We supply robot arms to machine builders, who bolt them into their own assembly cells, packing lines and machine-tending stations. They are asking for a table-mounted four-axis SCARA robot arm for heavier parts.

1. Volume: 400 arms a year.
2. Reach 800 mm, vertical stroke 208 mm, payload up to 20 kg.
3. Turning range at least ±115° at the shoulder, ±130° at the elbow and ±300° at the tool.
4. With a light tool: 8 m/s level at the tool, 1.4 m/s up and down, 2,000°/s tool rotation. Repeatability ±0.03 mm in the level plane.
5. The tool end must bear the 20 kg and a sideways pull of 250 N as the arm speeds up.
6. Customers' tables have four M12 threads on 200 x 200 mm and two 8 mm dowels, midway along two opposite sides. Footprint with sockets, without mating plugs: at most 320 x 250 mm. Height above the table: at most 700 mm. Mass: at most 50 kg.
7. Tools clamp on a 25 mm h7 round shaft over 20 mm of length. Their lines need a 15 mm passage through it.
8. Our separate controller feeds the arm with 200 V three-phase motor power and 24 V, 2.4 kW in all.
9. Customers need 12 signal lines, two 6 mm and two 4 mm air lines at 5 bar on the outer arm.
10. The load must not fall when power fails, and an operator must be able to free the lift by hand. ISO 10218-1 applies.
11. Dry indoor use at 5 to 40 °C. No grease may drip on the work.
12. Factory cost without controller: at most €5,000, with tooling spread over three years.

**Design reasoning**

## What 20 kg at 800 mm asks for

The load is 196 N down and 250 N sideways at the tool. At full stretch the side pull puts 250 × 0.8 = 200 N m on the shoulder and 100 N m on the elbow.

Repeatability is harder. At 800 mm, 0.03 mm is 0.03/800 rad, or 8 arc seconds. A planetary gearbox with 3 arc minutes of backlash would let the tool move 0.7 mm.

Two links of 400 mm give the reach. The shoulder (J1) and elbow (J2) turn level, so neither holds weight. Only the lift (J3) and tool rotation (J4) need brakes.

## Four choices that set the layout

| Question | Chosen | Rejected | Why |
|---|---|---|---|
| Joint reducers | strain wave units with their own crossed roller bearing | planetary gearboxes | backlash, as above |
| Lift and rotation | one hollow ball screw spline with two turning nuts | screw beside a splined shaft | at a 60 mm offset, the 206 N of load and shaft would put 12 N m on a carriage, which also needs a guide and a swivel bearing |
| Lines to the outer arm | conduit over the arm | through the joints | motor shafts fill the reducers' bores; a free bore needs a belt and two pulleys more at each joint |
| Large metal bodies | sand-cast aluminium | die casting | five dies at an assumed €60,000 each add €250 to each of 1,200 arms, 5% of the cost aim |

## Shoulder and elbow: one motor, two ratios

Both joints use a 750 W motor and a size 32 reducer, 80:1 at J1 and 50:1 at J2. Sharing the motor doubles the quantity bought; the reducers share only their size.

- J1: the motor gives 750 W at 3,000 rpm, 2.4 N m, so 191 N m after 80:1. The reducer limits the joint to 118 N m rated and 304 N m peak.
- J2: the limits are 76 and 216 N m, against the 100 N m side load. At both joints the side load exceeds the rated torque, so the reducers' life and the motors' heat over the heaviest cycle are to be worked out before release.
- Acceleration: the payload's inertia is 20 × 0.8² = 12.8 kg m², and the arm's about 8. Then 304/20.8 = 14.6 rad/s², or 11.7 m/s² at the tool. At full stretch that pulls 234 N, inside the 250 N. With the arm folded, or from J2 alone, the pull could be higher, so with a full load the controller must cap the tool's acceleration at 250/20 = 12.5 m/s².
- Tilting: load and arm put about 290 N m on J1's bearing. This class carries some 580 N m, to be confirmed with the supplier, counting what the lift's acceleration adds.

Top speeds are 372 and 597°/s, so the tool reaches 6.49 × 0.8 + 10.42 × 0.4 = 9.4 m/s. The motors then turn at almost 5,000 rpm. Stock reducers are rated for 4,800, so these are bought to order. Stock units would still give 9.0 m/s.

At J2, a Ø110 H7 seat in the link 2 frame centres the reducer on its motor. O-rings and a screw plug on a copper ring keep the grease in.

## Lift and rotation on one shaft

The shaft is Ø25 with an Ø18 bore and a 25 mm lead. The upper nut lifts it and the lower one turns it. When J4 turns, J3 turns along to hold the height.

- **Lift:** a 400 W motor gives 1.27 N m. Through 44:48 teeth and the lead that is 1.27 × 48/44 × 2π/0.025 = 348 N, or 295 N after losses. Load and shaft weigh 206 N.
- **Lift brake:** 3.2 N m holds 877 N by the same sum, four times the load.
- **Rotation:** two belt stages, 18:60 and 20:60, give 10:1. The 25 N m peak pulls 25/0.0477 = 524 N in the last belt. Its working limit is 560 N, so the controller must cap the torque.
- **Second brake:** a load can also spiral down through the lower nut. J4 therefore has a 1.3 N m brake, 13 N m at the shaft, against 0.8 N m from the load.
- **Broken belt:** both brakes sit on the motors, so the load falls if a belt breaks. The manual therefore has all three belts changed within the life that their maker gives for these pulls, and the load set down or propped before anyone reaches under it.
- **Release by hand:** a button on the outer arm frees both brakes, but needs 24 V, which a power cut takes away. Each arm therefore comes with a 24 V, 1 Ah battery pack, kept beside it. Its plug goes into the signal socket in place of the controller's and feeds only this button. The brakes draw 0.4 + 0.3 = 0.7 A, so the pack frees them for over an hour. The manual has it recharged every half year. With both brakes free the load drops at once, so the manual also has a prop or a second person take its weight before the button is pressed.

Fully lowered, the shaft hangs 254 mm below its nut. The side pull gives 250 × 254 = 63,500 N mm, about 62 MPa with the straight grooves taken off, and more with the ball thread. It also bends the shaft 0.5 mm, so settling time needs a test.

## Castings sized for stiffness

Base, bracket, both links and nose housing are A356. Iron would weigh 2.7 times as much for the same shape and, in the moving pieces, take J1's torque. Link 1 is an upturned tray, 79 mm high with 9 mm walls and diagonal ribs. Bending at mid-length is about 190 N m, or 7 MPa.

| Pieces | Material | Process and what it asks of the shape |
|---|---|---|
| Base, bracket, links, nose housing | A356 | sand cast with draft; faces, seats, slots and holes milled |
| Cover | ABS | injection moulded, 3 mm wall, 3° side draft |
| J1 ring, pulleys | 6061-T6 | turned, then drilled or grooved |
| Nut support, idler carrier, motor bridge, brake hanger | 6061-T6 | milled, related fits in one set-up |
| Motor plates, conduit support, port bridge | S235 | laser cut and bent |
| Connector plate, user panel, guard, socket rack | DC01 | laser cut; the rack also bent |
| Lids, bottom cover, port plate | 5052-H32 | laser cut |
| Idler shaft, spacers, stop collar | C45 | turned; the bearing journal ground |
| Buffers | TPU | turned from rod, no mould |

Motors, reducers, ball screw spline, belts, small pulleys, brakes, bearings, conduit and connectors are bought.

## A conduit that only swivels

A cranked bracket holds one end of the conduit over J1. The other end stands over J2. These axes stay 400 mm apart, so the conduit keeps its shape at every arm angle. Twelve lines run in it, clamped in the base and in link 2, so no pull reaches a plug. They lie loose between, which spreads the twist.

## Ends of travel

Urethane buffers stop the lift 3 mm above and 2.5 mm below its stroke. At each end a heavy circlip on the shaft takes the blow, some 16 kN at full speed without a load, against the 45 kN that the ring bears. Its groove then sees at least 16,000/42 = 380 MPa, which the shaft's maker has to confirm.

The J1 and J2 stops are a last guard: a hardened pin in a urethane sleeve. They take about 5 J unharmed, the empty arm at 65°/s. At full speed it carries ½ × 8 × 6.49² = 168 J, and there is no room for such a buffer. The controller must slow each axis before its limit and watch this on two channels, as the stops can't make up for its failure. J1 and J2 have no brakes, so when power fails, relays must short their windings through resistors; the stopping angle with 20 kg is to be measured before release. After a hard blow, sleeve, pin and bolts are renewed.

The bracket also costs some work space. With J1 past 55°, the controller holds J2 to 140° on that side.

## Assembly and service

The J1 drive goes into the base as a unit, followed by link 1, the J2 reducer, the link 2 frame and the J2 motor. The nose housing comes next. The slack roll belt is slipped over its pulley in full view, before the shaft and upper nut close the space. The J4 and J3 drives follow, then guard, cover, bracket, conduit and rear plate.

For service the cover lifts past the conduit's plate, once the user panel and its lines are off; it stays threaded on the conduit. With the guard off too, slotted motor plates with tension screws set two of the belts.

## Check against the brief

| Target | Verdict |
|---|---|
| 400 a year | processes chosen for it |
| Reach, stroke, payload | reach and stroke met: 800 mm, 208 mm; 20 kg: lift drive and brakes suffice by the sums above; J1 and J2 await the cycle sum; the bearings' ratings are to be confirmed, and loads that hang lower or off centre to be tested |
| Ranges: ±115°, ±130°, ±300° | met: ±132°, ±150° (140° near the bracket), ±360° |
| Speeds: 8 m/s, 1.4 m/s, 2,000°/s | met by gearing: 9.4 m/s, 1.6 m/s, 2,600°/s; lower with heavy loads |
| Repeatability | to be tested |
| 250 N side pull | peak joint torques bear it, 200 of 304 and 100 of 216 N m; speeding up at full stretch, J1 itself reaches 234 N; elsewhere the controller must cap the acceleration; shaft bending and settling to be tested |
| Table pattern | met: four 13.5 mm holes on 200 x 200 mm, two 8 mm dowel holes midway along opposite sides |
| Footprint, height: 320 x 250 mm, 700 mm | met: 286 x 226 mm, about 625 mm |
| Mass: 50 kg | met: about 42 kg by adding up the parts; the first arm is to be weighed |
| Tool shaft: 20 mm free, 15 mm passage | length and bore met: 26 mm free, Ø18 bore; the order asks for h7 on this end, which the shaft's maker has yet to confirm |
| 2.4 kW | to be tested; motor ratings add up to 2.3 kW before losses, so the controller must limit the total |
| Signals and air: 12 lines, four tubes at 5 bar | met: 15 lines, four tubes at 5.9 bar |
| Load held, lift freed by hand | load: met, the lift brake holds four times its weight, though a broken belt in either the lift or the rotation drive would let it fall; freeing by hand: met, in a power cut with the battery pack that comes with the arm |
| ISO 10218-1 | to be assessed before release; it rests on the controller's limits, as the J1 and J2 stops don't take full speed, and on the manual for a broken belt; if either is refused, the stops must grow or brakes must go on the nuts |
| Temperature, grease | to be tested; the model has no bellows or drip ring for the greased shaft over the work, which needs one if it sheds grease |
| €5,000 | not costed; served by sand casting, the shared J1 and J2 motor, and the outside conduit |

design.py (build123d, millimetres) builds the pieces and their assembly, and ends with product, the parts list, where each made piece names the folder of its shop programs. Its other words: bodies: what moves as one, the first standing still; joins: how the copies of a body hold; joints: a tree, each at 0 in the pose drawn; stops: copies that meet at the end of a range; loops: pins that close a linkage; couples: gears, screws, belts and cables; cables: drawn only; order: each copy with the way it comes from, and how far; show: about six seconds of the product at work; stands: false if it is held, hung or bolted down; mounted: what a wall, door or bench holds; yearly: how many are made in a year; spec: the ratings, loads, sizes and flows of such a product; drives: what moves each axis; tools: tool points with their payload; unit: two parts of one bought reducer or screw. Part 1 of 4:

FILE: design.py
"""Four-axis SCARA robot: 800 mm reach, 208 mm stroke, 20 kg payload."""

import math
from collections import namedtuple
from functools import cache

from build123d import *


# ---------------------------------------------------------------- axes
LINK = 400  # J1 to J2, and J2 to the quill
STROKE, OVERRUN = 208, (2.5, 3)  # the quill's buffers lie this far past its lower and its upper end
PARKED = 2  # the quill stands parked this far above its stroke
J1_RANGE, J2_RANGE, J4_RANGE = 132, 150, 360
# Keep-out: with J1 past the first angle, the controller lets J2 fold no further than the second to the same side.
# Link 2 then clears the bracket by 15, and the lowered quill the base by 20
KEEP_OUT_J1, KEEP_OUT_J2 = 55, 140
J1_RATIO, J2_RATIO = 80, 50
LINK1_Z, LINK2_Z, QUILL_Z = 193, 282, 183  # undersides above the mounting face

# ---------------------------------------------------------------- shop standards
PITCH = {3: 0.5, 4: 0.7, 5: 0.8, 6: 1, 8: 1.25, 10: 1.5, 24: 1.5, 32: 1.5}
TAP_DRILL = {3: 2.5, 4: 3.3, 5: 4.2, 6: 5, 8: 6.8, 10: 8.5, 24: 22.5, 32: 30.5}
CLEARANCE = {3: 3.4, 4: 4.5, 5: 5.5, 6: 6.6, 8: 9}
COUNTERBORE = {4: 8, 5: 9.5, 6: 11, 8: 14}
CAP_HEAD = {3: 5.5, 4: 7, 5: 8.5, 6: 10, 8: 13, 10: 16}  # ISO 4762
CAP_KEY = {3: 2.5, 4: 3, 5: 4, 6: 5, 8: 6, 10: 8}
SMALL_KEY = {3: 2, 4: 2.5, 5: 3}  # ISO 7380 and ISO 10642
SUNK_HEAD = 2.24  # ISO 10642, times the thread
DRILL_POINT = 0.3  # length of a 118 degree point, times the diameter
LEAD_IN = 0.5
EDGE_BREAK = 0.4  # on the castings' cut edges that a hand meets
FIT, WIDE_FIT = 0.03, 0.12  # play of a spigot in its bore; the wider is for large milled bores that align no shaft
PIN_FIT = 0.02  # a pin's hole is reamed this much over size to slide, and under size to grip
ZERO_W, ZERO_DEPTH, ZERO_L = 6, 2, 14  # slots that a gauge lines up to set an axis's zero
DRAFT = 1.5
SHEET, REAR_T, PLATE, MOTOR_PLATE_T = 2, 3, 4, 5  # user panel, connector plate, conduit support, motor plates
KEYS = {12: (4, 2.5, 1.8), 14: (5, 3, 2.3)}  # DIN 6885 by shaft: width, depth in the shaft, depth in the hub


def ring_of(diameter, count, start=0, centre=(0, 0)):
    """Points evenly spaced on a circle."""
    return [polar(diameter / 2, start + 360 * k / count, centre) for k in range(count)]


def polar(radius, angle, centre=(0, 0)):
    return centre[0] + radius * math.cos(math.radians(angle)), centre[1] + radius * math.sin(math.radians(angle))


def both_sides(*points):
    """Each point and its twin across the middle plane."""
    return [(x, side * y) for x, y in points for side in (-1, 1)]


def lean(height, angle=DRAFT):
    return height * math.tan(math.radians(angle))


# ---------------------------------------------------------------- bought drive units
Servo = namedtuple("Servo", "side corner length encoder pilot circle screw shaft shoulder key key_from")
SERVO_FLANGE, SERVO_PILOT_H, SERVO_SHAFT_D = 7, 3, 14
ARM_SERVO = Servo(80, 104, 107, 24, 70, 90, 6, 39.5, 14, 20, 17)  # 750 W, for J1 and J2
LIFT_SERVO = Servo(60, 80, 91, 22, 50, 70, 5, 56, 0, 45, 9)  # 400 W with a long shaft, for J3
ROLL_SERVO = Servo(60, 80, 91, 22, 50, 70, 5, 48, 0, 36, 10)  # 400 W with a long shaft, for J4

# Slim spring-applied brakes. A load on the quill can run down through either nut, so both motors have one
Brake = namedtuple("Brake", "d length circle screw lead")  # lead: the direction in which its wires leave
LIFT_BRAKE, ROLL_BRAKE = Brake(71, 19, 63, 4, 90), Brake(56, 14.5, 50, 3, 0)
LIFT_BRAKE_SCREWS, ROLL_BRAKE_SCREWS = (ring_of(b.circle, 3, b.lead + 60) for b in (LIFT_BRAKE, ROLL_BRAKE))
BRAKE_BORE, BRAKE_PILOT = 33, (38, 2.5)

# Size 32 strain wave unit; z runs from the circular spline's face to the output face.
GEAR_L, GEAR_SPLINE_D, GEAR_SPLINE_L, GEAR_OUTPUT_D = 44, 110, 20, 142
GEAR_SPLINE_HOLES, GEAR_OUTPUT_HOLES = ring_of(100, 16, 11.25), ring_of(132, 12, 5)
GEAR_FLANGE, GEAR_TEETH_R, GEAR_RACE_R = 3.5, 41, 55
GEAR_HUB = (-4, 22)  # the wave generator's hub
GEAR_FLOOR = 18  # from the circular spline to the motor's face
MOTOR_ORING, SPLINE_ORING, OUTPUT_ORING, ORING_CORD, ORING_GROOVE = 74, 86, 119, 1.5, (2.1, 1.15)

# Ball screw spline 25 x 25; a nut's z runs from its pulley face down.
QUILL_D, QUILL_BORE, QUILL_L, QUILL_LEAD = 25, 18, 438, 25
QUILL_GROOVES, QUILL_GROOVE_R = (70, 110, 250, 290), 1.5
QUILL_FLAT = (9, 22, 1)  # from, to, depth: for the tool's set screw
QUILL_CLIP_GROOVE, QUILL_CLIP_T = (23.9, 2.15), 2  # for DIN 471 25 x 2, the heavy type, which bears 45 kN
NUT_D, NUT_NOSE_D, NUT_RING_D, NUT_FLANGE_D, NUT_FLANGE, NUT_RING_L = 44, 42, 56, 72, 6, 25
NUT_FLANGE_HOLES, NUT_PULLEY_HOLES = ring_of(64, 6, 30), ring_of(36, 4, 45)
Nut = namedtuple("Nut", "length seat face")  # seat: the flange's underside below the pulley face; face: its height in link 2
SPLINE_NUT, SCREW_NUT = Nut(67, 14, 12), Nut(55, 16, 78)

# Rubber-lined P-clips anchor the harness; each is one size under its bundle, which is 16.8 across in the base and 12.3 in link 2
PClip = namedtuple("PClip", "d screw end run arc")  # from the bundle's axis to the screw and to the legs' end; the rubber's straight and its arc
BASE_CLIP, ARM_CLIP = PClip(16, 14.5, 20.5, 7, 294), PClip(12, 13.5, 19.5, 5.9, 289)
P_CLIP_W, P_CLIP_T, P_CLIP_BEND, P_CLIP_HOLE = 12, 0.8, 1.5, 5.3  # the steel band
P_CLIP_LINER, P_CLIP_WIDE = 1.5, 14.4  # the rubber: its thickness under the band, and its width


def clip_axis(clip):
    """Height of the bundle's middle over the clip's seat."""
    return P_CLIP_T + P_CLIP_LINER + clip.d / 2


# ---------------------------------------------------------------- base
BASE_H, BASE_R, BASE_REAR, BASE_REAR_HALF, BASE_DRAFT = 163, 92, 169, 85, 1.1
BASE_WALL, BASE_TOP, BASE_CORNER = 10, 22, 8
FOOT_FRONT, FOOT_HALF, FOOT_T, FOOT_CORNER = -94, 113, 11, 10
FOOT_HOLES, FOOT_HOLE_D = both_sides((-76, 100), (124, 100)), 13.5  # four M12 on 200 x 200
FOOT_SPOT = (26, 1.5)  # spot faces for ISO 7089 M12 washers
FOOT_DOWELS, FOOT_DOWEL_D = both_sides((24, 100)), 8
BASE_FACE = 164  # milled seat of the connector plate
WINDOW_HALF, WINDOW_Z = 63, (24, 138)
FLOOR_X, FLOOR_HALF, FLOOR_CORNER, FLOOR_RECESS, FLOOR_T = (-88, 165), 88, 12, 3.5, 3  # the bottom cover's recess
FLOOR_SCREWS = both_sides((-60, 63), (148, 80))
BASE_CABLE_HOLE = ((140, 0), 34)
BUSH_SEAT_D, BUSH_D, BUSH_BORE, BUSH_T, BUSH_SLIT = 38, 39, 16, 6, 0.6  # rubber bush that grips the harness in that hole
BASE_CLIP_Z, CLIP_LUG_T, CLIP_LUG_Y, CLIP_LUG_Z = 129, 12, (-23, 7), 119  # a lug hangs beside that hole for the harness's clip
EARTH_RIB_AT, EARTH_RIB_W, EARTH_RIB_Z, EARTH_SPOT = (100, 64), 16, 30, (24, 2)  # takes the base's earth screw from below

RING_Z, RING_D, RING_T, RING_SPIGOT_D, RING_SEAT = 162, 178, 20, 130, 2
RING_SCREWS, RING_COUNTERBORE = ring_of(160, 6), 12
RING_DOWEL = polar(80, 90)
J1_STOP_R, J1_STOP_ANGLES = 80, (35, 23.4)  # two M10 12.9 bolts on each side, head to head: the second backs the one that is struck
J1_STOPS = both_sides(*[polar(J1_STOP_R, angle) for angle in J1_STOP_ANGLES])
DOWEL_D, DOWEL_L = 6, 16
STOP_PIN_D, STOP_PIN_L, STOP_PIN_DEPTH = 12, 30, 23  # the moving stops of J1 and J2
BUFFER_D, BUFFER_H = 20, 8  # urethane sleeve on the free end of a stop pin

# Connector plate; x is the robot's y, and y its height.
PLATE_HALF, PLATE_Z = 74, (16, 157)
PLATE_SCREWS = [(side * 69, z) for side in (-1, 1) for z in (21, 151)]
BASE_AIR = {(-50, 119): 6, (-24, 119): 6, (-50, 94): 4, (-24, 94): 4}  # place: tube
POWER_AT, SIGNAL_AT, USER_AT = (-44, 50), (-2, 50), (12, 76)  # far enough apart for a socket wrench on each nut
EARTH_AT, BOND_AT = (-23, 30), (16, 30)  # one stud for the incoming earth, one for the wire to the base
SOCKET_FLAT = 11.5  # from a big socket's axis to the flat that keeps it from turning in its D-shaped hole
UNION_THREAD = {6: 12, 4: 10}
SOCKET_THREAD, USER_THREAD, BUTTON_THREAD, LAMP_THREAD = 25, 12, 12, 8
BATTERY_BOARD, BATTERY_BOARD_AT = (56, 50), (31, 109)
HOLDER_AT, HOLDER_SCREWS = (41, 54), [(-8, -12), (8, 12)]
ENCODER_PLUGS, SIGNAL_PLUG, BATTERY_PLUG = [(11, 6), (-11, 6), (11, -3), (-11, -3)], (0, 17), (14, -19)  # on the battery board
BOARD_T, BOARD_HOLE, BOARD_INSET = 1.6, 3.2, 4
STANDOFF_D, STANDOFF_L, STUD_D = 4.2, 10, 4
# A Z-shaped rack on two studs of its own holds the sockets for the harness's lines
RACK_X, RACK_WING, RACK_DEPTH, RACK_STUDS = (-60, 0), (28, 66), 58, [(-48, 80), (-12, 80)]  # its wall reaches on to the wing's corner
RACK_LOW, RACK_WEB, RACK_HIGH, RACK_ROW, RACK_PLAY = 33, 69, 86, 50, 0.2  # heights of the wall's edge, the web, the foot's edge and the sockets
Coupler = namedtuple("Coupler", "w h plug tail")  # width and height; length before and behind the wall's face
POWER_COUPLER, BRAKE_COUPLER, USER_COUPLER = Coupler(16, 16, 26, 16), Coupler(8, 8, 14, 11), Coupler(8, 26, 14, 11)
RACK_SOCKETS = [(-49 + 21 * k, POWER_COUPLER) for k in range(3)] + [(9, BRAKE_COUPLER), (21, USER_COUPLER)]  # J2, J3, J4, brakes, user

# ---------------------------------------------------------------- bracket; z from the top of the base
# Each station is a D section: front point, back point, half width, share of the depth that is rounded, fullness of that round.
# The column's nose is lean, so that link 1 clears it with its stop driven home
BRACKET_H, FULL, LEAN = 258, math.sqrt(0.5), 0.4
COLUMN = [((114, 118), (168, 163), 24, 0.7, LEAN), ((112, 124), (166, 169), 24, 0.69, LEAN), ((106, 129), (161, 172.5), 24, 0.67, LEAN)]
KNEE = [((21, 161), (41, 215), 30, 0.5, FULL), ((-8, 172), (39, 216), 31, 0.5, FULL), ((-24, 186), (38, 217), 31, 0.48, FULL),
        ((-31, 203), (37, 219), 31, 0.47, FULL), ((-33, 221), (37, 221), 31, 0.47, FULL)]
COLUMN_BLEND = [(9, 2), (11, 0.6), (15, -0.2)]  # into the foot: height, flare
BRACKET_WALL, BRACKET_CAP, BRACKET_CORNER = 5, 15, 6
BRACKET_FOOT_X, BRACKET_FOOT_HALF, BRACKET_FOOT_T, BRACKET_LEDGE = (95, 164), 44, 6, 29
BRACKET_FRONT_SCREWS, BRACKET_REAR_SCREWS = both_sides((106, 36)), both_sides((152, 36))
PORT_THREAD, PORT_BORE = 32, 24  # M32 x 1.5 conduit port

# ---------------------------------------------------------------- link 1; J1 is the origin, z from its underside
LINK1_H, LINK1_R, LINK1_DRAFT = 79, 76, 1.1
LINK1_WALL, LINK1_TOP, LINK1_RIB, LINK1_BAYS, LINK1_WELL_R, LINK1_FLOOR = 9, 9, 8, 3, 57, 12
GEAR_SEAT_D = GEAR_OUTPUT_D - FIT + WIDE_FIT  # the reducers are bought to size, so their play is in the seat
J1_SEAT = RING_Z + RING_SEAT + GEAR_L - LINK1_Z
J2_SPIGOT = 6  # the J2 circular spline reaches this far into link 2
J2_SEAT = LINK2_Z + J2_SPIGOT - GEAR_L - LINK1_Z
J1_SCREW_SEAT = J1_SEAT + 12
J1_PIN, J2_PIN = (-82, 0), (-84, 0)  # each from its own axis
J2_LUG_W, J2_LUG_H, J2_LUG_END = 15, 8, polar(-J2_PIN[0], 17, (-LINK, 0))  # a bar across the link, whose ends stop J2
EYE_HOLES, EYE_DEPTH, EYE_BOSS = both_sides((-160, 60)), 16, (20, 26)  # for M8 eyebolts, astride the centre of mass with J2 tied at 140 degrees
LID_D, LID_T, LID_SCREWS = 143.5, 3, ring_of(132, 4, 20)
PLUG_THREAD, PLUG_L, PLUG_RING, PLUG_SEAT = 24, 14, (29, 2), (32, 2.5)  # DIN 908 plug on a DIN 7603 ring, over each shaft end screw

# ---------------------------------------------------------------- link 2; J2 is the origin, z from its underside
FRAME_R, FRAME_REAR, FRAME_H, FRAME_DRAFT, FRAME_BEVEL = 74, -1.5, 65, 1.1, (3.5, 4.5)
FRAME_INNER_R, FRAME_FLOOR, FRAME_STEP, PIN_BOSS = 65.5, 8, (-74, 22), (28, 26.5)
LANE_R, LANE_Z = (51.5, 24), 7  # milled lane for the roll belt, round the quill and the idler
MOTOR_SEAT = J2_SPIGOT + GEAR_FLOOR
PAD_Z, PAD_Y, PAD_W = 58, 44, 16  # motor plates
CARRIER_Z, CARRIER_Y, CARRIER_DX = 34, 55, (-10, 22)
SUPPORT_T, SUPPORT_R, SUPPORT_BACK = 12, 64, 38
RELIEF_R, RELIEF_BACK = 66, 44  # the wall is milled clear of the nut support
SUPPORT_Z = SCREW_NUT.face - SCREW_NUT.seat - SUPPORT_T
SUPPORT_SCREWS = both_sides((24, 58), polar(58, 140))  # about the quill
SUPPORT_DOWELS = both_sides((11, 58))
NOSE_SPIGOT_D, NOSE_DOWEL = 100, (68, 26)
NOSE_SCREWS = both_sides((-29, 50), (90, 32))  # about the quill
COVER_SCREWS, COVER_SCREW_SEAT, COVER_BOSS_L = both_sides((-346, 56)), 44, 14
MOUNT_HOLES = both_sides((-220, 24))  # for a camera, closed by screws
REAR_SCREWS_Z = (71, 188)
LUG_T, LUG_HALF, LUG_H, LUG_FOOT, LUG_RELIEF = 7, 8, 12, 2.5, 0.2

# Low-backlash 5GT belts: teeth of the first and second pulley, teeth of the belt, height of its middle, width
Belt = namedtuple("Belt", "first second teeth z width")
LIFT_BELT, ROLL_BELT, IDLER_BELT = Belt(48, 44, 165, 81.5, 15), Belt(60, 20, 85, 20, 20), Belt(60, 18, 74, 50, 12)
BELT_PITCH, BELT_LAND, BELT_BACK, BELT_FLOAT = 5, 0.57, 1.3, 2  # inside and outside the pitch line; a pulley's face is wider by the float
GROOVE = [(1.98, 0), (1.65, 0.12), (1.47, 0.43), (1.32, 0.99), (1.04, 1.5)]  # half width and depth along the tip radius and the flank
GROOVE_DEPTH = 1.97
BELT_TOOTH = [(1.62, 0), (1.46, 0.43), (1.31, 0.99), (1.03, 1.5), (0.45, 1.87)]  # half a belt tooth


def pitch_radius(teeth):
    return BELT_PITCH * teeth / (2 * math.pi)


def centres(belt):
    """The distance between the pulleys at which the belt is taut."""
    r1, r2, c = pitch_radius(belt.first), pitch_radius(belt.second), BELT_PITCH * belt.teeth / 3
    for _ in range(12):
        a = math.asin((r1 - r2) / c)
        c = (BELT_PITCH * belt.teeth - r1 * (math.pi + 2 * a) - r2 * (math.pi - 2 * a)) / (2 * math.cos(a))
    return c


LIFT_X = -LINK + centres(LIFT_BELT)
IDLER_X = -LINK + centres(ROLL_BELT)
ROLL_X = IDLER_X + centres(IDLER_BELT)
SLOT_TRAVEL, CARRIER_TRAVEL = 3, 4  # each way, for belt tension; the carrier's lets the roll belt pass over its pulley's tips
ROLL_LEAD_IN = (2.5, 3)  # width and height of the cone that leads the belt onto that pulley
LIFT_PLATE_DX, ROLL_PLATE_DX = 42, 22  # clamp screws from the motor's axis
MOTOR_PLATE_HALF, MOTOR_PLATE_END, ROLL_PLATE_EARTH = 53, 11, (0, -45)
TAB_W, TAB_DROP, TAB_OUT, TENSION_DROP = 14, 22, 17, 14  # tension tabs behind the rear pads
BRIDGE_H, BRIDGE_TOP, BRIDGE_L, BRIDGE_LEG = 38, 8, 64, (41, 53)
BRIDGE_SCREWS, BRIDGE_DOWELS = both_sides((-12, 47), (12, 47)), both_sides((0, 47))
SMALL_DOWEL_D, SMALL_DOWEL_L = 3, 10
HANGER_H, HANGER_WEB, HANGER_D, HANGER_W, HANGER_LEG, HANGER_BLEND = 48, 4, 58, 20, (30, 42), 11  # carries the J4 brake
HANGER_SCREWS, HANGER_DOWELS = ([(way * x, way * sum(HANGER_LEG) / 2) for way in (-1, 1)] for x in (0, 6.5))
BEARING = (12, 32, 10)  # 6201
SPACER_D, SPACER_L = 17, 8
CARRIER_X, CARRIER_HALF, CARRIER_T, CARRIER_BOSS_D, CARRIER_H, CARRIER_LIP = (-35, 31), 61, 8, 42, 34, (27, 2)
JACK_Y, JACK_DEPTH, JACK_L = 54, 13, 16  # two bolts in the carrier's front edge push it off the cover's bosses
CIRCLIP, CLIP_T = (33.7, 1.3), 1.2  # groove for DIN 472 32 x 1.2
WASHER_D, WASHER_T = 20, 3
IDLER_HUB, IDLER_WEB = (56, 14), 6  # diameter and length; the bell's floor
LOCK_D, LOCK_FLANGE = 18, (32, 12)  # keyless locking bush 12 x 18 in that hub
PULLEY_HUB, PULLEY_FLANGE, PULLEY_WEB, PULLEY_RECESS_D = 8, 1.5, 5, 78

# The upper collar lands on a buffer that a thrust bearing carries, so that it can't lock on the turning pulley
LIFT_WEB, LIFT_HUB_D, LIFT_HUB_TOP, LIFT_HUB_BORE = 4, 53, 91, 25.4
THRUST, THRUST_Z = (30, 47, 11), 87.5  # 51106
THRUST_FIT = 0.08  # its seat is this much under size, so that the aluminium still grips it when warm
QUILL_BUFFER_D, QUILL_BUFFER_H = 42, 12
QUILL_BUFFER_Z = THRUST_Z + THRUST[2]
COLLAR_D, COLLAR_T, COLLAR_SLIT, COLLAR_SCREW_R = 46, 12, 1.5, 17
COLLAR_RECESS = (39, QUILL_CLIP_T)  # for the circlip that backs the collar
COLLAR_BODY = COLLAR_T - COLLAR_RECESS[1]
# The lower collar is itself a urethane buffer, which grips the quill; a steel seat and a circlip back it
COLLAR_BUFFER, COLLAR_GRIP, COLLAR_SEAT_T, COLLAR_SEAT_BORE = 11, 0.4, 4, 25.1
# The inner faces of that seat and of the upper collar on the quill: z points away from the nuts.
COLLAR_FACES = [Pos(0, 0, LINK2_Z - QUILL_Z + SPLINE_NUT.face - SPLINE_NUT.length - OVERRUN[1] + PARKED - COLLAR_BUFFER) * Rot(180, 0, 0),
                Pos(0, 0, LINK2_Z - QUILL_Z + QUILL_BUFFER_Z + QUILL_BUFFER_H + OVERRUN[0] + STROKE + PARKED)]
QUILL_CLIPS = [face * Pos(0, 0, body) for face, body in zip(COLLAR_FACES, (COLLAR_SEAT_T, COLLAR_BODY))]

# Guard over the lift belt, which carries the brake board
GUARD_POSTS = both_sides((LIFT_X - LIFT_PLATE_DX, 59), (ROLL_X - ROLL_PLATE_DX, 59))
GUARD_HALF, GUARD_EAR, GUARD_WINDOW = 48, (12, 63), (70, 68)
GUARD_X = (-258, GUARD_POSTS[0][0] + GUARD_EAR[0] / 2)
BRAKE_BOARD, BRAKE_BOARD_X = (56, 36), -157

# Nose housing; the quill is the origin.
NOSE_FLANGE, NOSE_FLANGE_T = (64, 96, 37), 3  # a drop shape: front radius, rear centre, rear radius
NOSE_BELLY, NOSE_BELLY_H = (55.5, 98, 28), 22
NOSE_KEEL = [(36, -22), (82, -18), (116, -11), (128, -3)]
NOSE_STEPS = [(82, 31), (56, 47)]  # diameter, depth
NOSE_SPIGOT_H, NOSE_RECESS_D, NOSE_BORE, NOSE_POCKET = 6, 76, 45, (36, 2)
NOSE_PAD_D, NOSE_SEAT = 9, 4  # faced pads for the screws' heads

# Cover. Roof rows: x, height of the ridge, radius of the turn there; crown rows: x, drop at the side walls.
COVER_R, COVER_WALL, COVER_DRAFT, COVER_NOSE_LEAN, COVER_EDGE = 69, 3, 3, 19, 6
COVER_H = 212
GATE_X, GATE_W, GATE_RELIEF = -170, 8, (12, 0.8)  # the gate under the far rim, and the pocket in the frame that takes its vestige
ROOF = [(-485, 93, 0), (-347, 103, 50), (-247, 165, 200), (-146, COVER_H, 30), (85, COVER_H, 0)]
CROWN = [(-485, 12), (-430, 16), (-380, 20), (-340, 25), (-305, 32), (-273, 30), (-240, 23), (-205, 15), (-146, 8), (-60, 2), (85, 1)]
QUILL_BOSS_D, QUILL_BOSS_TOP, QUILL_BOSS_BLEND = 56, 121, COVER_WALL / 2
PORT_Z = 213
PORT_PLATE, PORT_PLATE_T, PORT_CORNER, PORT_GAP = (92, 68), 10, 20, 1  # the conduit stands on a plate that the cover lifts past
PORT_SCREWS, PORT_SUNK_SCREWS = both_sides((-34, 12)), both_sides((34, 12))  # the rear pair
PANEL_AT, PANEL_SLOPE, PANEL_SIZE, PANEL_WINDOW = (-186, 193.5), 25, (76, 64), (58, 56)
PANEL_SCREWS = both_sides((-33, 22), (33, 22))
PANEL_AIR = {(7, -19): 6, (7, 19): 6, (-18, -19): 4, (-18, 19): 4}
PANEL_USER, PANEL_BUTTON, PANEL_LAMP, PANEL_EARTH = (7, 0), (-18, 0), (22, 0), (22, -13)
REAR_FLAT = 1  # depth of the flat inside the rear wall

# Conduit support, and the port bridge that comes off it to free the J2 motor
STAND_X, STAND_HALF, STAND_TOE, STAND_SCREWS = -43, 32, -73, both_sides((-63, 24))
STAND_TOP, STAND_LIP, STAND_NECK = PORT_Z - PORT_PLATE_T - PLATE, (-69, 18), (170, 184)  # the lip: its tip and half width; the web narrows to it between these heights
EAR_W, EAR_TIP, P_CLIP_Z = 18, 138, 158  # an ear hangs from each side of the bridge, with a P-clip for half of the harness
PORT_BRIDGE_SCREWS, PORT_TONGUE, PORT_TAPER = both_sides((-60, 9)), (10, 26), (24, 44)  # the bridge narrows to its tongue between these
SUPPLY_PLUG, BRAKE_PLUGS, BUTTON_PLUG, LAMP_PLUG = (0, 11), [(19, 0), (19, 6.5)], (-12, -11), (-12, -3)  # on the brake board

# Conduit and its swivel elbows.
SWIVEL_D, SWIVEL_H, ELBOW_RISE, ELBOW_R, ELBOW_RUN = 52, 17, 14, 30, 31
ELBOW_FOOT_D, ELBOW_D, ELBOW_COLLAR = 37, 31, (41, 13)
CONDUIT_D, CONDUIT_ROOT, CONDUIT_BORE, CONDUIT_PITCH, CONDUIT_R, CONDUIT_GRIP = 28.5, 24.5, 23, 4.8, 178, 10

# ---------------------------------------------------------------- modelling helpers
LOW, HIGH = (Align.CENTER, Align.CENTER, Align.MIN), (Align.CENTER, Align.CENTER, Align.MAX)
UP, DOWN = Rot(0, 0, 0), Rot(180, 0, 0)


def spots(points, z, way=UP):
    """Places on a level face that looks up or down."""
    return [Pos(x, y, z) * way for x, y in points]


def moved(points, dx):
    return [(x + dx, y) for x, y in points]


def half_section(*points):
    """A sketch of (radius, z) points, to revolve about z."""
    with BuildSketch(Plane.XZ) as sketch:
        with BuildLine():
            Polyline(*points, close=True)
        make_face()
    return sketch.sketch


def turned(*points):
    with BuildPart() as part:
        revolve(half_section(*points), Axis.Z)
    return part.part


def disc(d):
    return Face(Wire.make_circle(d / 2))


def sleeve(bore, outside, z0, z1, edge=0.3):
    """A ring with broken outer edges."""
    r = outside / 2
    return turned((bore / 2, z0), (r - edge, z0), (r, z0 + edge), (r, z1 - edge), (r - edge, z1), (bore / 2, z1))


def sink(places, *steps):
    """Cuts a hole of (radius, depth) steps at each place."""
    tool = turned((0, 0), *[(r, -depth) for r, depth in steps], *([(0, -steps[-1][1])] if steps[-1][0] else []))
    with Locations(*places):
        add(tool, mode=Mode.SUBTRACT)


def drill_depth(size, depth):
    return depth + 2.5 * PITCH[size]


def plain_holes(places, d, depth):
    sink(places, (d / 2, 0), (d / 2, depth))


def blind_holes(places, d, depth):
    sink(places, (d / 2, 0), (d / 2, depth), (0, depth + DRILL_POINT * d))


def tapped_holes(places, size, depth):
    core, deep = TAP_DRILL[size], drill_depth(size, depth)
    sink(places, (size / 2, 0), (size / 2, depth), (core / 2, depth), (core / 2, deep), (0, deep + DRILL_POINT * core))


def counterbores(places, size, sunk, depth, d=None):
    r = (d or COUNTERBORE[size]) / 2
    sink(places, (r, 0), (r, sunk), (CLEARANCE[size] / 2, sunk), (CLEARANCE[size] / 2, depth))


def countersinks(places, size, depth):
    r, hole = SUNK_HEAD * size / 2, CLEARANCE[size] / 2
    sink(places, (r, 0), (hole, r - hole), (hole, depth))


def seat(place, d, depth, edge=LEAD_IN):
    """A bore with a lead-in."""
    sink([place], (d / 2 + edge, 0), (d / 2, edge), (d / 2, depth))


def oring_groove(place, bore):
    """A face groove for an O-ring."""
    (width, depth), mean = ORING_GROOVE, bore + ORING_CORD
    with Locations(place):
        add(turned(((mean - width) / 2, 0), ((mean + width) / 2, 0), ((mean + width) / 2, -depth), ((mean - width) / 2, -depth)), mode=Mode.SUBTRACT)


def zero_plan(place, rim):
    """A zero slot in a level face, which runs out at the rim, so far along the place's y."""
    with BuildSketch(Plane(place)) as plan:
        with Locations((0, rim)):
            SlotCenterToCenter(2 * ZERO_L, ZERO_W, rotation=90)
    return plan.sketch


def zero_slot(place, rim):
    extrude(zero_plan(place, rim), ZERO_DEPTH, dir=-place.z_axis.direction, mode=Mode.SUBTRACT)


def cone(d, z0, z1, at=(0, 0), angle=DRAFT):
    """A drafted round that is d across at z1 and wider at z0."""
    wide = d / 2 + lean(abs(z1 - z0), angle)
    return Pos(*at) * turned((0, z0), (wide, z0), (d / 2, z1), (0, z1))


def drop(front_x, front_r, rear_x, rear_r, z=0):
    """Two circles on the x axis and their tangents."""
    a = math.degrees(math.acos((front_r - rear_r) / (rear_x - front_x)))
    front, rear = (front_x, 0), (rear_x, 0)
    with BuildSketch(Plane.XY.offset(z)) as sketch:
        with BuildLine():
            ThreePointArc(polar(front_r, a, front), polar(front_r, 180, front), polar(front_r, -a, front))
            Line(polar(front_r, -a, front), polar(rear_r, -a, rear))
            ThreePointArc(polar(rear_r, -a, rear), polar(rear_r, 0, rear), polar(rear_r, a, rear))
            Line(polar(rear_r, a, rear), polar(front_r, a, front))
        make_face()
    return sketch.sketch


def rounded_block(x0, x1, y0, y1, z0, z1, corner, angle=DRAFT):
    """A drafted block that has these sizes at z1 and is wider at z0."""
    with BuildPart() as part:
        for z, grow in ((z0, lean(abs(z1 - z0), angle)), (z1, 0)):
            with BuildSketch(Plane.XY.offset(z)):
                with Locations(((x0 + x1) / 2, (y0 + y1) / 2)):
                    RectangleRounded(x1 - x0 + 2 * grow, y1 - y0 + 2 * grow, corner + grow)
        loft(ruled=True)
    return part.part


def edges_at(shape, z):
    return shape.edges().filter_by(lambda e: abs(e.bounding_box().min.Z - z) < 0.01 and abs(e.bounding_box().max.Z - z) < 0.01)


def outline_at(shape, z):
    """The outer edges of the largest level face at this height."""
    level = shape.faces().filter_by(Plane.XY).filter_by(lambda f: abs(f.center().Z - z) < 0.01)
    return level.sort_by(SortBy.AREA)[-1].outer_wire().edges()


# ---------------------------------------------------------------- base
def base_plan(z, inset, corner):
    """Round in front, tapering to a flat back."""
    back = inset + lean(z, BASE_DRAFT)
    r, x, half = BASE_R - back, BASE_REAR - back, BASE_REAR_HALF - back
    a = math.degrees(math.atan2(half, x) + math.acos(r / math.hypot(x, half)))
    with BuildSketch(Plane.XY.offset(z)) as sketch:
        with BuildLine():
            ThreePointArc(polar(r, a), (-r, 0), polar(r, -a))
            Polyline(polar(r, -a), (x, -half), (x, half), polar(r, a))
        make_face()
        fillet(sketch.vertices().group_by(Axis.X)[-1], corner)
    return sketch.sketch


def foot_plan(z):
    with BuildSketch(Plane.XY.offset(z)) as sketch:
        with Locations(((FOOT_FRONT + BASE_REAR + 1) / 2, 0)):
            RectangleRounded(BASE_REAR + 1 - FOOT_FRONT, 2 * FOOT_HALF, FOOT_CORNER)
    return sketch.sketch


def base_skin(stock=0):
    with BuildPart() as part:
        extrude(base_plan(-stock, 0, BASE_CORNER + lean(stock, BASE_DRAFT)), BASE_H + 2 * stock, taper=BASE_DRAFT)
        with Locations((0, 0, FOOT_T)):
            Box(4 * BASE_REAR, 4 * FOOT_HALF, FOOT_T + stock, align=HIGH)
        fillet(edges_at(part, FOOT_T).filter_by(lambda e: e.length < 3 * FOOT_HALF), 4)
        extrude(foot_plan(-stock), BASE_H + 2 * stock, taper=BASE_DRAFT, mode=Mode.INTERSECT)
    return part.part


# On the lug's face, where the bundle lies: x points to the screw.
BASE_CLIP_SEAT = Plane((BASE_CABLE_HOLE[0][0] - clip_axis(BASE_CLIP), 0, BASE_CLIP_Z), x_dir=(0, -1, 0), z_dir=(1, 0, 0)).location
BASE_CLIP_HOLE = BASE_CLIP_SEAT * Pos(BASE_CLIP.screw, 0)


def base_room(stock=0):
    """The hollow, with the cable hole in its top."""
    with BuildPart() as part:
        extrude(base_plan(-stock, BASE_WALL, 5 + lean(stock, BASE_DRAFT)), BASE_H - BASE_TOP + stock, taper=BASE_DRAFT)
        fillet(part.edges().group_by(Axis.Z)[-1], 2)
        add(cone(BASE_CABLE_HOLE[1], BASE_H - BASE_TOP - 5, BASE_H + stock, BASE_CABLE_HOLE[0]))
        (x, y), half = EARTH_RIB_AT, EARTH_RIB_W / 2
        add(rounded_block(x - half, x + half, y - half, BASE_REAR_HALF, BASE_H - BASE_TOP + 1, EARTH_RIB_Z - EARTH_SPOT[1], half - 1, 0.5), mode=Mode.SUBTRACT)
        face = BASE_CLIP_SEAT.position.X
        add(rounded_block(face - CLIP_LUG_T, face, *CLIP_LUG_Y, BASE_H - BASE_TOP + 1, CLIP_LUG_Z, 2, 0), mode=Mode.SUBTRACT)
    return part.part


def base_window(reach):
    with BuildPart() as part:
        with BuildSketch(Plane.YZ.offset(BASE_REAR - 2 * BASE_WALL)):
            with Locations((0, sum(WINDOW_Z) / 2)):
                RectangleRounded(2 * WINDOW_HALF, WINDOW_Z[1] - WINDOW_Z[0], 8)
        extrude(amount=2 * BASE_WALL + reach)
    return part.part


REAR = Plane.YZ.offset(BASE_FACE).location  # the connector plate's seat
BASE_BACK = Pos(BASE_REAR, 0) * Rot(0, -BASE_DRAFT, 0) * Plane.YZ.location  # the cast face round it


def recess_plan(place, gap):
    """The recess for the connector plate, open upward."""
    with BuildSketch(Plane(place)) as sketch:
        with Locations((0, PLATE_Z[0] - gap)):
            RectangleRounded(2 * (PLATE_HALF + gap), 2 * BASE_H, 5 + gap, align=(Align.CENTER, Align.MIN))
    return sketch.sketch


def floor_plan(inset):
    with BuildSketch() as sketch:
        with Locations((sum(FLOOR_X) / 2, 0)):
            RectangleRounded(FLOOR_X[1] - FLOOR_X[0] - 2 * inset, 2 * (FLOOR_HALF - inset), FLOOR_CORNER - inset)
    return sketch.sketch


def make_base():
    with BuildPart() as part:
        add(base_skin())
        chamfer(outline_at(part, 0), EDGE_BREAK)
        add(base_room(), mode=Mode.SUBTRACT)
        add(base_window(5), mode=Mode.SUBTRACT)
        extrude(recess_plan(REAR, 1), 10, mode=Mode.SUBTRACT)
        loft([recess_plan(BASE_BACK * Pos(0, 0, gap - 1 - EDGE_BREAK), gap) for gap in (0, 2)], ruled=True, mode=Mode.SUBTRACT)  # breaks its rim
        chamfer(outline_at(part, BASE_H), EDGE_BREAK)
        tapped_holes([REAR * Pos(y, z) for y, z in PLATE_SCREWS[1::2]], 4, 9)
        plain_holes([REAR * Pos(y, z) for y, z in PLATE_SCREWS[::2]], 4, 12)
        plain_holes(spots([(0, 0)], BASE_H), RING_D + 6, BASE_H - RING_Z)
        chamfer(outline_at(part, RING_Z).filter_by(lambda e: e.center().X < RING_D / 4), EDGE_BREAK)
        seat(Pos(0, 0, RING_Z), RING_SPIGOT_D, BASE_TOP + 1)
        tapped_holes(spots(RING_SCREWS, RING_Z), 8, 14)
        blind_holes(spots([RING_DOWEL], RING_Z), DOWEL_D, 9)
        seat(Pos(*BASE_CABLE_HOLE[0], BASE_H), BUSH_SEAT_D, BUSH_T)
        tapped_holes(spots(BRACKET_FRONT_SCREWS + BRACKET_REAR_SCREWS, BASE_H), 5, 12)
        plain_holes(spots(FOOT_HOLES, 0, DOWN), FOOT_HOLE_D, FOOT_T + 1)
        plain_holes(spots(FOOT_HOLES, BASE_H), FOOT_SPOT[0], BASE_H - FOOT_T + FOOT_SPOT[1])
        plain_holes(spots(FOOT_DOWELS, 0, DOWN), FOOT_DOWEL_D, FOOT_T + 1)
        plain_holes(spots([EARTH_RIB_AT], 0, DOWN), EARTH_SPOT[0], EARTH_RIB_Z)
        tapped_holes(spots([EARTH_RIB_AT], EARTH_RIB_Z, DOWN), 4, 10)
        plain_holes([BASE_CLIP_HOLE], 5, CLIP_LUG_T)
        extrude(floor_plan(0), FLOOR_RECESS, mode=Mode.SUBTRACT)
        tapped_holes(spots(FLOOR_SCREWS, FLOOR_RECESS, DOWN), 3, 7)
    return part.part


def make_bottom_cover():
    with BuildPart() as part:
        extrude(floor_plan(0.5), FLOOR_T)
        countersinks(spots(FLOOR_SCREWS, FLOOR_T), 3, FLOOR_T)
    return part.part


def bush_plan():
    with BuildSketch() as plan:
        Circle(BUSH_D / 2)
        Circle(BUSH_BORE / 2, mode=Mode.SUBTRACT)
        Rectangle(BUSH_D, BUSH_SLIT, align=(Align.MAX, Align.CENTER), mode=Mode.SUBTRACT)
    return plan.sketch


def make_harness_bush():
    """Slit, so that it goes round the finished harness; its seat squeezes the slit shut."""
    with BuildPart() as part:
        extrude(bush_plan(), BUSH_T)
    return part.part


RING_ZERO = (Pos(0, 0, RING_T), RING_D / 2)


def make_j1_ring():
    """Carries the J1 reducer above and its motor below; z = 0 is its seat on the base."""
    r, spigot, spline, pilot = RING_D / 2, (RING_SPIGOT_D - WIDE_FIT) / 2, GEAR_SPLINE_D / 2, ARM_SERVO.pilot / 2
    low, c = RING_SEAT - GEAR_FLOOR, LEAD_IN
    with BuildPart() as part:
        revolve(half_section((pilot, RING_SEAT), (pilot, low + c), (pilot + c, low), (spigot - 1, low), (spigot, low + 1), (spigot, 0),
                             (r - c, 0), (r, c), (r, RING_T - 1), (r - 1, RING_T), (spline + 1, RING_T), (spline, RING_T - 1),
                             (spline, RING_SEAT)), Axis.Z)
        counterbores(spots(RING_SCREWS, RING_T), 8, RING_COUNTERBORE, RING_T)
        plain_holes(spots(J1_STOPS, RING_T), 10, RING_T)
        zero_slot(*RING_ZERO)
        blind_holes(spots([RING_DOWEL], 0, DOWN), DOWEL_D + PIN_FIT, 9)
        counterbores(spots(GEAR_SPLINE_HOLES, low, DOWN), 5, 6, GEAR_FLOOR)
        tapped_holes(spots(ring_of(ARM_SERVO.circle, 4, 45), low, DOWN), 6, 11)
        oring_groove(Pos(0, 0, low) * DOWN, MOTOR_ORING)
    return part.part


# ---------------------------------------------------------------- bracket
def d_section(front, back, half, share, fullness, inset=0):
    """A D across the bracket: round toward the front, with a ridged back that gives the draft."""
    f, b = Vector(front[0], 0, front[1]), Vector(back[0], 0, back[1])
    stretch = max(1, (b - f).length / 55) if half < 27 else 1
    way = (b - f).normalized() * stretch
    waist, corner = f + (b - f) * share, max(BRACKET_CORNER - inset, 3)
    f, b, half = f + way * inset, b - way * inset, half - inset
    edges = []
    for side in (Vector(0, 1, 0), Vector(0, -1, 0)):
        shoulder = b - way * lean(half) + side * half
        heel = shoulder + (b - shoulder) * (corner / half)
        edges += [Edge.make_bezier(f, f + way * lean(half) + side * half, waist + side * half, weights=[1, fullness, 1]),
                  Edge.make_line(waist + side * half, shoulder - way * corner),
                  Edge.make_bezier(shoulder - way * corner, shoulder, heel, weights=[1, FULL, 1]),
                  Edge.make_line(heel, b)]
    return Face(Wire(edges[:4] + [e.reversed() for e in edges[:3:-1]]))


def at_height(station, z):
    return (station[0][0], z), (station[1][0], z), *station[2:]


def bracket_body(inset, bottom, top):
    """Column, its rounded turn, sloping arm, knee and head."""
    with BuildPart() as part:
        loft([d_section(*s, inset) for s in (at_height(COLUMN[0], bottom), COLUMN[0])], ruled=True)
        loft([d_section(*s, inset) for s in COLUMN])
        loft([d_section(*s, inset) for s in (COLUMN[-1], KNEE[0])], ruled=True)
        loft([d_section(*s, inset) for s in KNEE])
        loft([d_section(*s, inset) for s in (KNEE[-1], at_height(KNEE[-1], top))], ruled=True)
    return part.part


def bracket_skin(stock=0):
    (x0, x1), half, t = BRACKET_FOOT_X, BRACKET_FOOT_HALF, BRACKET_FOOT_T
    with BuildPart() as part:
        with BuildSketch(Plane.XZ):  # the foot, drafted from the middle plane
            with Locations(((x0 + x1) / 2, -stock - 2)):
                RectangleRounded(x1 - x0, stock + 2 + t + 3, 1.9, align=(Align.CENTER, Align.MIN))
        extrude(amount=half, taper=DRAFT, both=True)
        add(bracket_body(0, 0, BRACKET_H + stock))
        loft([d_section(*at_height(COLUMN[0], z), -flare) for z, flare in [(-1 - stock, COLUMN_BLEND[0][1]), *COLUMN_BLEND]], ruled=True)
        if not stock:
            split(bisect_by=Plane.XY)
    return part.part


def make_bracket():
    with BuildPart() as part:
        add(bracket_skin())
        add(bracket_body(BRACKET_WALL, -5, BRACKET_H - BRACKET_CAP), mode=Mode.SUBTRACT)
        with Locations(*[(sum(BRACKET_FOOT_X) / 2, side * (BRACKET_LEDGE + 10), BRACKET_FOOT_T) for side in (-1, 1)]):
            Box(100, 20, 4, align=LOW, mode=Mode.SUBTRACT)  # seats of the screws
        plain_holes(spots([(0, 0)], BRACKET_H), PORT_THREAD, BRACKET_CAP + 0.5)
        plain_holes(spots(BRACKET_FRONT_SCREWS, BRACKET_FOOT_T), CLEARANCE[5], BRACKET_FOOT_T)
        countersinks(spots(BRACKET_REAR_SCREWS, BRACKET_FOOT_T), 5, BRACKET_FOOT_T)
    return part.part


# ---------------------------------------------------------------- link 1
def link1_bays(z):
    """The pockets between the diagonal ribs."""
    half, step = LINK1_R - LINK1_WALL, (LINK - 2 * LINK1_R) / LINK1_BAYS
    with BuildSketch(Plane.XY.offset(z)) as sketch:
        with Locations((-LINK / 2, 0)):
            Rectangle(LINK - 60, 2 * half)
        with Locations((0, 0), (-LINK, 0)):
            Circle(LINK1_R + 1, mode=Mode.SUBTRACT)
        with Locations((J1_PIN[0] + 6, 0)):  # boss for the stop pin
            Circle(20, mode=Mode.SUBTRACT)
        for k in range(LINK1_BAYS):
            with Locations((-LINK1_R - (k + 0.5) * step, 0)):
                Rectangle(LINK1_RIB, 4 * half, rotation=(-1) ** k * 14, mode=Mode.SUBTRACT)
        fillet(sketch.vertices(), 8)
    return sketch.sketch


def link1_casting(stock=0):
    with BuildPart() as part:
        r = LINK1_R + lean(stock, LINK1_DRAFT)
        extrude(drop(-LINK, r, 0, r, -stock), LINK1_H + stock, taper=LINK1_DRAFT)
        fillet(part.edges().group_by(Axis.Z)[-1], 1)
        (x, y), half = J2_LUG_END, J2_LUG_W / 2
        lug = rounded_block(x - half, x + half, -y - half, y + half, LINK1_H - 2, LINK1_H + J2_LUG_H, half - 0.5, 4)
        add(lug.fillet(1, edges_at(lug, LINK1_H + J2_LUG_H)))
        for bay in link1_bays(-3).faces():
            pocket = Solid.extrude_taper(bay, Vector(0, 0, LINK1_H - LINK1_TOP + 3), DRAFT)
            add(pocket.fillet(4, pocket.edges().group_by(Axis.Z)[-1]), mode=Mode.SUBTRACT)
        for at in EYE_HOLES:
            boss = cone(EYE_BOSS[0], LINK1_H - 2, LINK1_H - EYE_BOSS[1], at, 3)
            add(boss.fillet(3, edges_at(boss, LINK1_H - EYE_BOSS[1])))
        for x, mouth, floor in ((0, LINK1_H + 1, J1_SEAT + LINK1_FLOOR), (-LINK, -4, J2_SEAT - LINK1_FLOOR)):
            well = cone(2 * LINK1_WELL_R, mouth, floor, (x, 0))
            add(well.fillet(5, edges_at(well, floor)), mode=Mode.SUBTRACT)
    return part.part


PLUG_FACES = [Pos(0, 0, J1_SEAT + LINK1_FLOOR), Pos(-LINK, 0, J2_SEAT - LINK1_FLOOR) * DOWN]
LINK1_ZEROS = [(DOWN, -LINK1_R), (Pos(-LINK, 0, LINK1_H), LINK1_R)]


def make_link1():
    elbow = lambda points: moved(points, -LINK)
    with BuildPart() as part:
        add(link1_casting())
        chamfer(edges_at(part, 0), EDGE_BREAK)
        seat(DOWN, GEAR_SEAT_D, J1_SEAT)
        seat(Pos(-LINK, 0, LINK1_H), GEAR_SEAT_D, LINK1_H - J2_SEAT)
        for face in (Pos(0, 0, LINK1_H), Pos(-LINK, 0) * DOWN):
            seat(face, LID_D + 0.5, LID_T, EDGE_BREAK)
        counterbores(spots(GEAR_OUTPUT_HOLES, LINK1_H), 5, LINK1_H - J1_SCREW_SEAT, LINK1_H - J1_SEAT)
        tapped_holes(spots(elbow(flipped(GEAR_OUTPUT_HOLES)), J2_SEAT), 5, 13)
        tapped_holes(spots(LID_SCREWS, LINK1_H - LID_T) + spots(elbow(flipped(LID_SCREWS)), LID_T, DOWN), 3, 7)
        blind_holes(spots([J1_PIN], 0, DOWN), STOP_PIN_D - PIN_FIT, STOP_PIN_DEPTH)
        tapped_holes(spots(EYE_HOLES, LINK1_H), 8, EYE_DEPTH)
        for zero in LINK1_ZEROS:
            zero_slot(*zero)
        sink(PLUG_FACES, (PLUG_SEAT[0] / 2, 0), (PLUG_SEAT[0] / 2, PLUG_SEAT[1]), (PLUG_THREAD / 2, PLUG_SEAT[1]), (PLUG_THREAD / 2, LINK1_FLOOR))
    return part.part


def flipped(points):
    """A pattern as it lies on a piece that is turned over."""
    return [(x, -y) for x, y in points]


def make_link_lid():
    with BuildPart() as part:
        Cylinder(LID_D / 2, LID_T, align=LOW)
        countersinks(spots(LID_SCREWS, LID_T), 3, LID_T)
    return part.part


# ---------------------------------------------------------------- link 2 frame
def frame_plan(r, z):
    return drop(-LINK, r, FRAME_REAR, r, z)


def plate_screws(x, dx):
    return both_sides((x - dx, PAD_Y), (x + dx, PAD_Y))


LIFT_PLATE_SCREWS, ROLL_PLATE_SCREWS = plate_screws(LIFT_X, LIFT_PLATE_DX), plate_screws(ROLL_X, ROLL_PLATE_DX)
CARRIER_SCREWS = both_sides(*[(IDLER_X + dx, CARRIER_Y) for dx in CARRIER_DX])
FRAME_ZERO = (DOWN, -FRAME_R)

# The flat inside the cover's rear wall, which leans with it: z points out of the robot.
REAR_WALL = Pos(FRAME_REAR + COVER_R - COVER_WALL - REAR_FLAT, 0, FRAME_H) * Rot(0, 90 - COVER_DRAFT, 0)


def on_rear_wall(z, out=0):
    return REAR_WALL * Pos(-(z - FRAME_H) / math.cos(math.radians(COVER_DRAFT)), 0, out)


def frame_pads():
    """The pads that stand on the floor, but for the two turned ones under the nut support: x0, x1, y0, y1, height, corner radius."""
    wall, pads = FRAME_INNER_R + 2.5, []
    for side in (-1, 1):
        span = lambda y: sorted((side * y, side * wall))
        pads += [(x - PAD_W / 2, x + PAD_W / 2, *span(PAD_Y - 7), PAD_Z, 5) for x, _ in (LIFT_PLATE_SCREWS + ROLL_PLATE_SCREWS)[::2]]
        pads += [(IDLER_X + CARRIER_DX[0] - 9, IDLER_X + CARRIER_DX[1] + 9, *span(CARRIER_Y - 7), CARRIER_Z, 5),
                 (COVER_SCREWS[0][0] - COVER_BOSS_L / 2, COVER_SCREWS[0][0] + COVER_BOSS_L / 2, *span(JACK_Y - 7), FRAME_H, 4),
                 (-LINK + 4, -LINK + 31, *span(52), SUPPORT_Z, 4)]
    return pads


def frame_room(stock=0):
    """The tray's hollow round its pads, drawn on above the rim."""
    top, inner = FRAME_H + 20, lambda z: FRAME_INNER_R + lean(z - FRAME_H)
    with BuildPart() as part:
        loft([frame_plan(inner(z), z) for z in (FRAME_FLOOR, top)], ruled=True)
        fillet(part.edges().group_by(Axis.Z)[0], 3)
        add(rounded_block(FRAME_STEP[0], 2 * FRAME_R, -2 * FRAME_R, 2 * FRAME_R, 0, FRAME_STEP[1], 5, 5), mode=Mode.SUBTRACT)
        side = ARM_SERVO.side / 2 + 1
        add(rounded_block(-side, side, -side, side, FRAME_FLOOR, MOTOR_SEAT + stock, 14, 5), mode=Mode.SUBTRACT)
        add(rounded_block(STAND_TOE + 1, -side + 5, -STAND_HALF, STAND_HALF, FRAME_FLOOR, MOTOR_SEAT + stock, 3, 3), mode=Mode.SUBTRACT)
        add(cone(PIN_BOSS[0], 0, PIN_BOSS[1], J2_PIN, 5), mode=Mode.SUBTRACT)
        for x0, x1, y0, y1, height, corner in frame_pads():
            grow = lean(stock)
            add(rounded_block(x0 + grow, x1 - grow, y0 + grow, y1 - grow, 0, height + stock, corner - grow), mode=Mode.SUBTRACT)
        for x, y in moved(SUPPORT_SCREWS[2:], -LINK):
            angle = math.degrees(math.atan2(y, x + LINK))
            add(Pos(x, y) * Rot(0, 0, angle) * rounded_block(-6, 12, -7, 7, 0, SUPPORT_Z + stock, 5.5), mode=Mode.SUBTRACT)
    return part.part


def frame_casting(stock=0):
    inset, rise = FRAME_BEVEL
    at = lambda z: FRAME_R - lean(z, FRAME_DRAFT)
    rim = at(FRAME_H - rise) - inset
    rows = [(at(-stock), -stock), (rim + inset, FRAME_H - rise), (rim, FRAME_H)] + [(rim - lean(stock), FRAME_H + stock)] * bool(stock)
    with BuildPart() as part:
        loft([frame_plan(r, z) for r, z in rows], ruled=True)
        add(frame_room(stock), mode=Mode.SUBTRACT)
        x = REAR_WALL.position.X - 0.03  # lug for the cover's lower rear screw
        add(rounded_block(x - LUG_T, x + 4, -LUG_HALF, LUG_HALF, FRAME_STEP[1] - 2, FRAME_H + LUG_FOOT, 2, 1))
        with BuildSketch(Plane.XY.offset(FRAME_H)):
            with Locations((x - LUG_T / 2, 0)):
                RectangleRounded(LUG_T, 2 * LUG_HALF, 2)
        extrude(amount=LUG_H, taper=COVER_DRAFT)
        add(rounded_block(IDLER_X - 25, IDLER_X + 25, -23, 23, FRAME_FLOOR + 1, -stock - 1, 22), mode=Mode.SUBTRACT)  # for the idler's pulley
    return part.part


def lane_plan():
    return drop(-LINK, LANE_R[0], IDLER_X, LANE_R[1])


def relief_plan():
    with BuildSketch() as plan:
        with Locations((-LINK, 0)):
            Circle(RELIEF_R)
            Rectangle(2 * RELIEF_R, 2 * RELIEF_R, align=(Align.MIN, Align.CENTER), mode=Mode.SUBTRACT)
            Rectangle(RELIEF_BACK, 2 * RELIEF_R, align=(Align.MIN, Align.CENTER))
        fillet(plan.vertices().group_by(Axis.X)[-1], 7)
    return plan.sketch


def make_frame():
    nose = lambda points: moved(points, -LINK)
    with BuildPart() as part:
        add(frame_casting())
        chamfer(outline_at(part, 0), EDGE_BREAK)
        extrude(Pos(0, 0, LANE_Z) * lane_plan(), FRAME_H, mode=Mode.SUBTRACT)
        extrude(Pos(0, 0, SUPPORT_Z) * relief_plan(), FRAME_H, mode=Mode.SUBTRACT)
        seat(DOWN, GEAR_SPLINE_D, J2_SPIGOT)  # H7: centres the gear on its motor
        seat(Pos(0, 0, MOTOR_SEAT), ARM_SERVO.pilot, MOTOR_SEAT)
        oring_groove(Pos(0, 0, MOTOR_SEAT), MOTOR_ORING)
        counterbores(spots(GEAR_SPLINE_HOLES, MOTOR_SEAT), 5, 8, MOTOR_SEAT)
        tapped_holes(spots(ring_of(ARM_SERVO.circle, 4, 45), MOTOR_SEAT), 6, 11)
        tapped_holes(spots(STAND_SCREWS, MOTOR_SEAT), 6, 14)
        seat(Pos(-LINK, 0) * DOWN, NOSE_SPIGOT_D, FRAME_FLOOR + 0.5)
        tapped_holes(spots(LIFT_PLATE_SCREWS + ROLL_PLATE_SCREWS, PAD_Z) + spots(CARRIER_SCREWS, CARRIER_Z)
                     + spots(nose(SUPPORT_SCREWS), SUPPORT_Z), 5, 13)
        tapped_holes(spots(GUARD_POSTS, PAD_Z), 4, POST_STUD + 2)
        blind_holes(spots(nose(SUPPORT_DOWELS), SUPPORT_Z), DOWEL_D, 9)
        plain_holes(spots(nose([NOSE_DOWEL]), LANE_Z), DOWEL_D + PIN_FIT, LANE_Z)
        plain_holes(spots(nose(NOSE_SCREWS) + MOUNT_HOLES, 0, DOWN), 4, FRAME_FLOOR + 1)
        plain_holes(spots([J2_PIN], 0, DOWN), STOP_PIN_D - PIN_FIT, STOP_PIN_DEPTH)
        with Locations((STAND_TOE - 2, 0, MOTOR_SEAT)):  # the conduit support's seat runs into the pin's boss
            Box(PIN_BOSS[0], PIN_BOSS[0], PIN_BOSS[1], align=(Align.MIN, Align.CENTER, Align.MIN), mode=Mode.SUBTRACT)
        zero_slot(*FRAME_ZERO)
        with Locations((GATE_X, FRAME_INNER_R, FRAME_H)):
            Box(GATE_RELIEF[0], 2 * (FRAME_R - FRAME_INNER_R), GATE_RELIEF[1], align=HIGH, mode=Mode.SUBTRACT)
        counterbores(spots(COVER_SCREWS, 0, DOWN), 4, COVER_SCREW_SEAT, FRAME_H)
        plain_holes([on_rear_wall(REAR_SCREWS_Z[0])], 4, 10)
        with Locations((REAR_WALL.position.X - LUG_RELIEF, 0, FRAME_H)):  # the rim's cutter clears the foot of the lug
            Box(LUG_T, 4 * LUG_HALF, LUG_H, align=(Align.MIN, Align.CENTER, Align.MIN), mode=Mode.SUBTRACT)
    return part.part


# ---------------------------------------------------------------- nose housing
def nose_skin(stock=0):
    with BuildPart() as part:
        extrude(drop(0, *NOSE_BELLY, -1), -NOSE_BELLY_H + 1, taper=4)
        with BuildSketch(Plane.XZ):  # the belly runs out toward the elbow
            with BuildLine():
                Spline(*NOSE_KEEL, tangents=[(1, 0.01), (1, 0.9)])
                Polyline(NOSE_KEEL[-1], (NOSE_KEEL[-1][0], -30), (NOSE_KEEL[0][0], -30), NOSE_KEEL[0])
            make_face()
        extrude(amount=NOSE_BELLY[0] + 5, both=True, mode=Mode.SUBTRACT)
        for x, y in NOSE_SCREWS:  # room for the screw heads
            add(cone(NOSE_PAD_D + 2, -NOSE_BELLY_H - 1, 0, (x, y), 2), mode=Mode.SUBTRACT)
            add(cone(NOSE_PAD_D - 2 * lean(stock, 4), -1, -NOSE_SEAT - stock, (x, y), 4))
        extrude(drop(0, *NOSE_FLANGE), -NOSE_FLANGE_T, taper=4)
        for d, depth in NOSE_STEPS:
            step = cone(d - 1, -10, -depth, angle=2)
            add(step.fillet(2, edges_at(step, -depth)))
    return part.part


def nose_pocket():
    """Cast hollow in the belly."""
    return rounded_block(58, 100, -19, 19, 4, -8, 12, 5)


NOSE_ZERO = (Pos(0, 0, -NOSE_STEPS[1][1]) * DOWN, -NOSE_STEPS[1][0] / 2)  # J3 is set from this slot's floor, and J4 with the quill's flat turned to it


def make_nose_housing():
    flange_seat, spigot = SPLINE_NUT.face - SPLINE_NUT.seat, (NOSE_SPIGOT_D - FIT) / 2
    with BuildPart() as part:
        add(nose_skin())
        add(nose_pocket(), mode=Mode.SUBTRACT)
        revolve(half_section((0, -1), (spigot, -1), (spigot, NOSE_SPIGOT_H - LEAD_IN), (spigot - LEAD_IN, NOSE_SPIGOT_H), (0, NOSE_SPIGOT_H)), Axis.Z)
        plain_holes(spots([(0, 0)], NOSE_SPIGOT_H), NOSE_RECESS_D, NOSE_SPIGOT_H - flange_seat)
        seat(Pos(0, 0, flange_seat), NUT_RING_D, NUT_RING_L - NUT_FLANGE + 1)
        plain_holes(spots([(0, 0)], 0), NOSE_BORE, NOSE_STEPS[1][1])
        tapped_holes(spots(NUT_FLANGE_HOLES, flange_seat), 4, 10)
        plain_holes(spots(NOSE_SCREWS, 0), CLEARANCE[4], NOSE_SEAT)
        blind_holes(spots([NOSE_DOWEL], 0), DOWEL_D, DOWEL_L - NOSE_SPIGOT_H + 1)
        plain_holes(spots([(IDLER_X + LINK, 0)], 0), *NOSE_POCKET)  # under the idler's pinion
        zero_slot(*NOSE_ZERO)
    return part.part
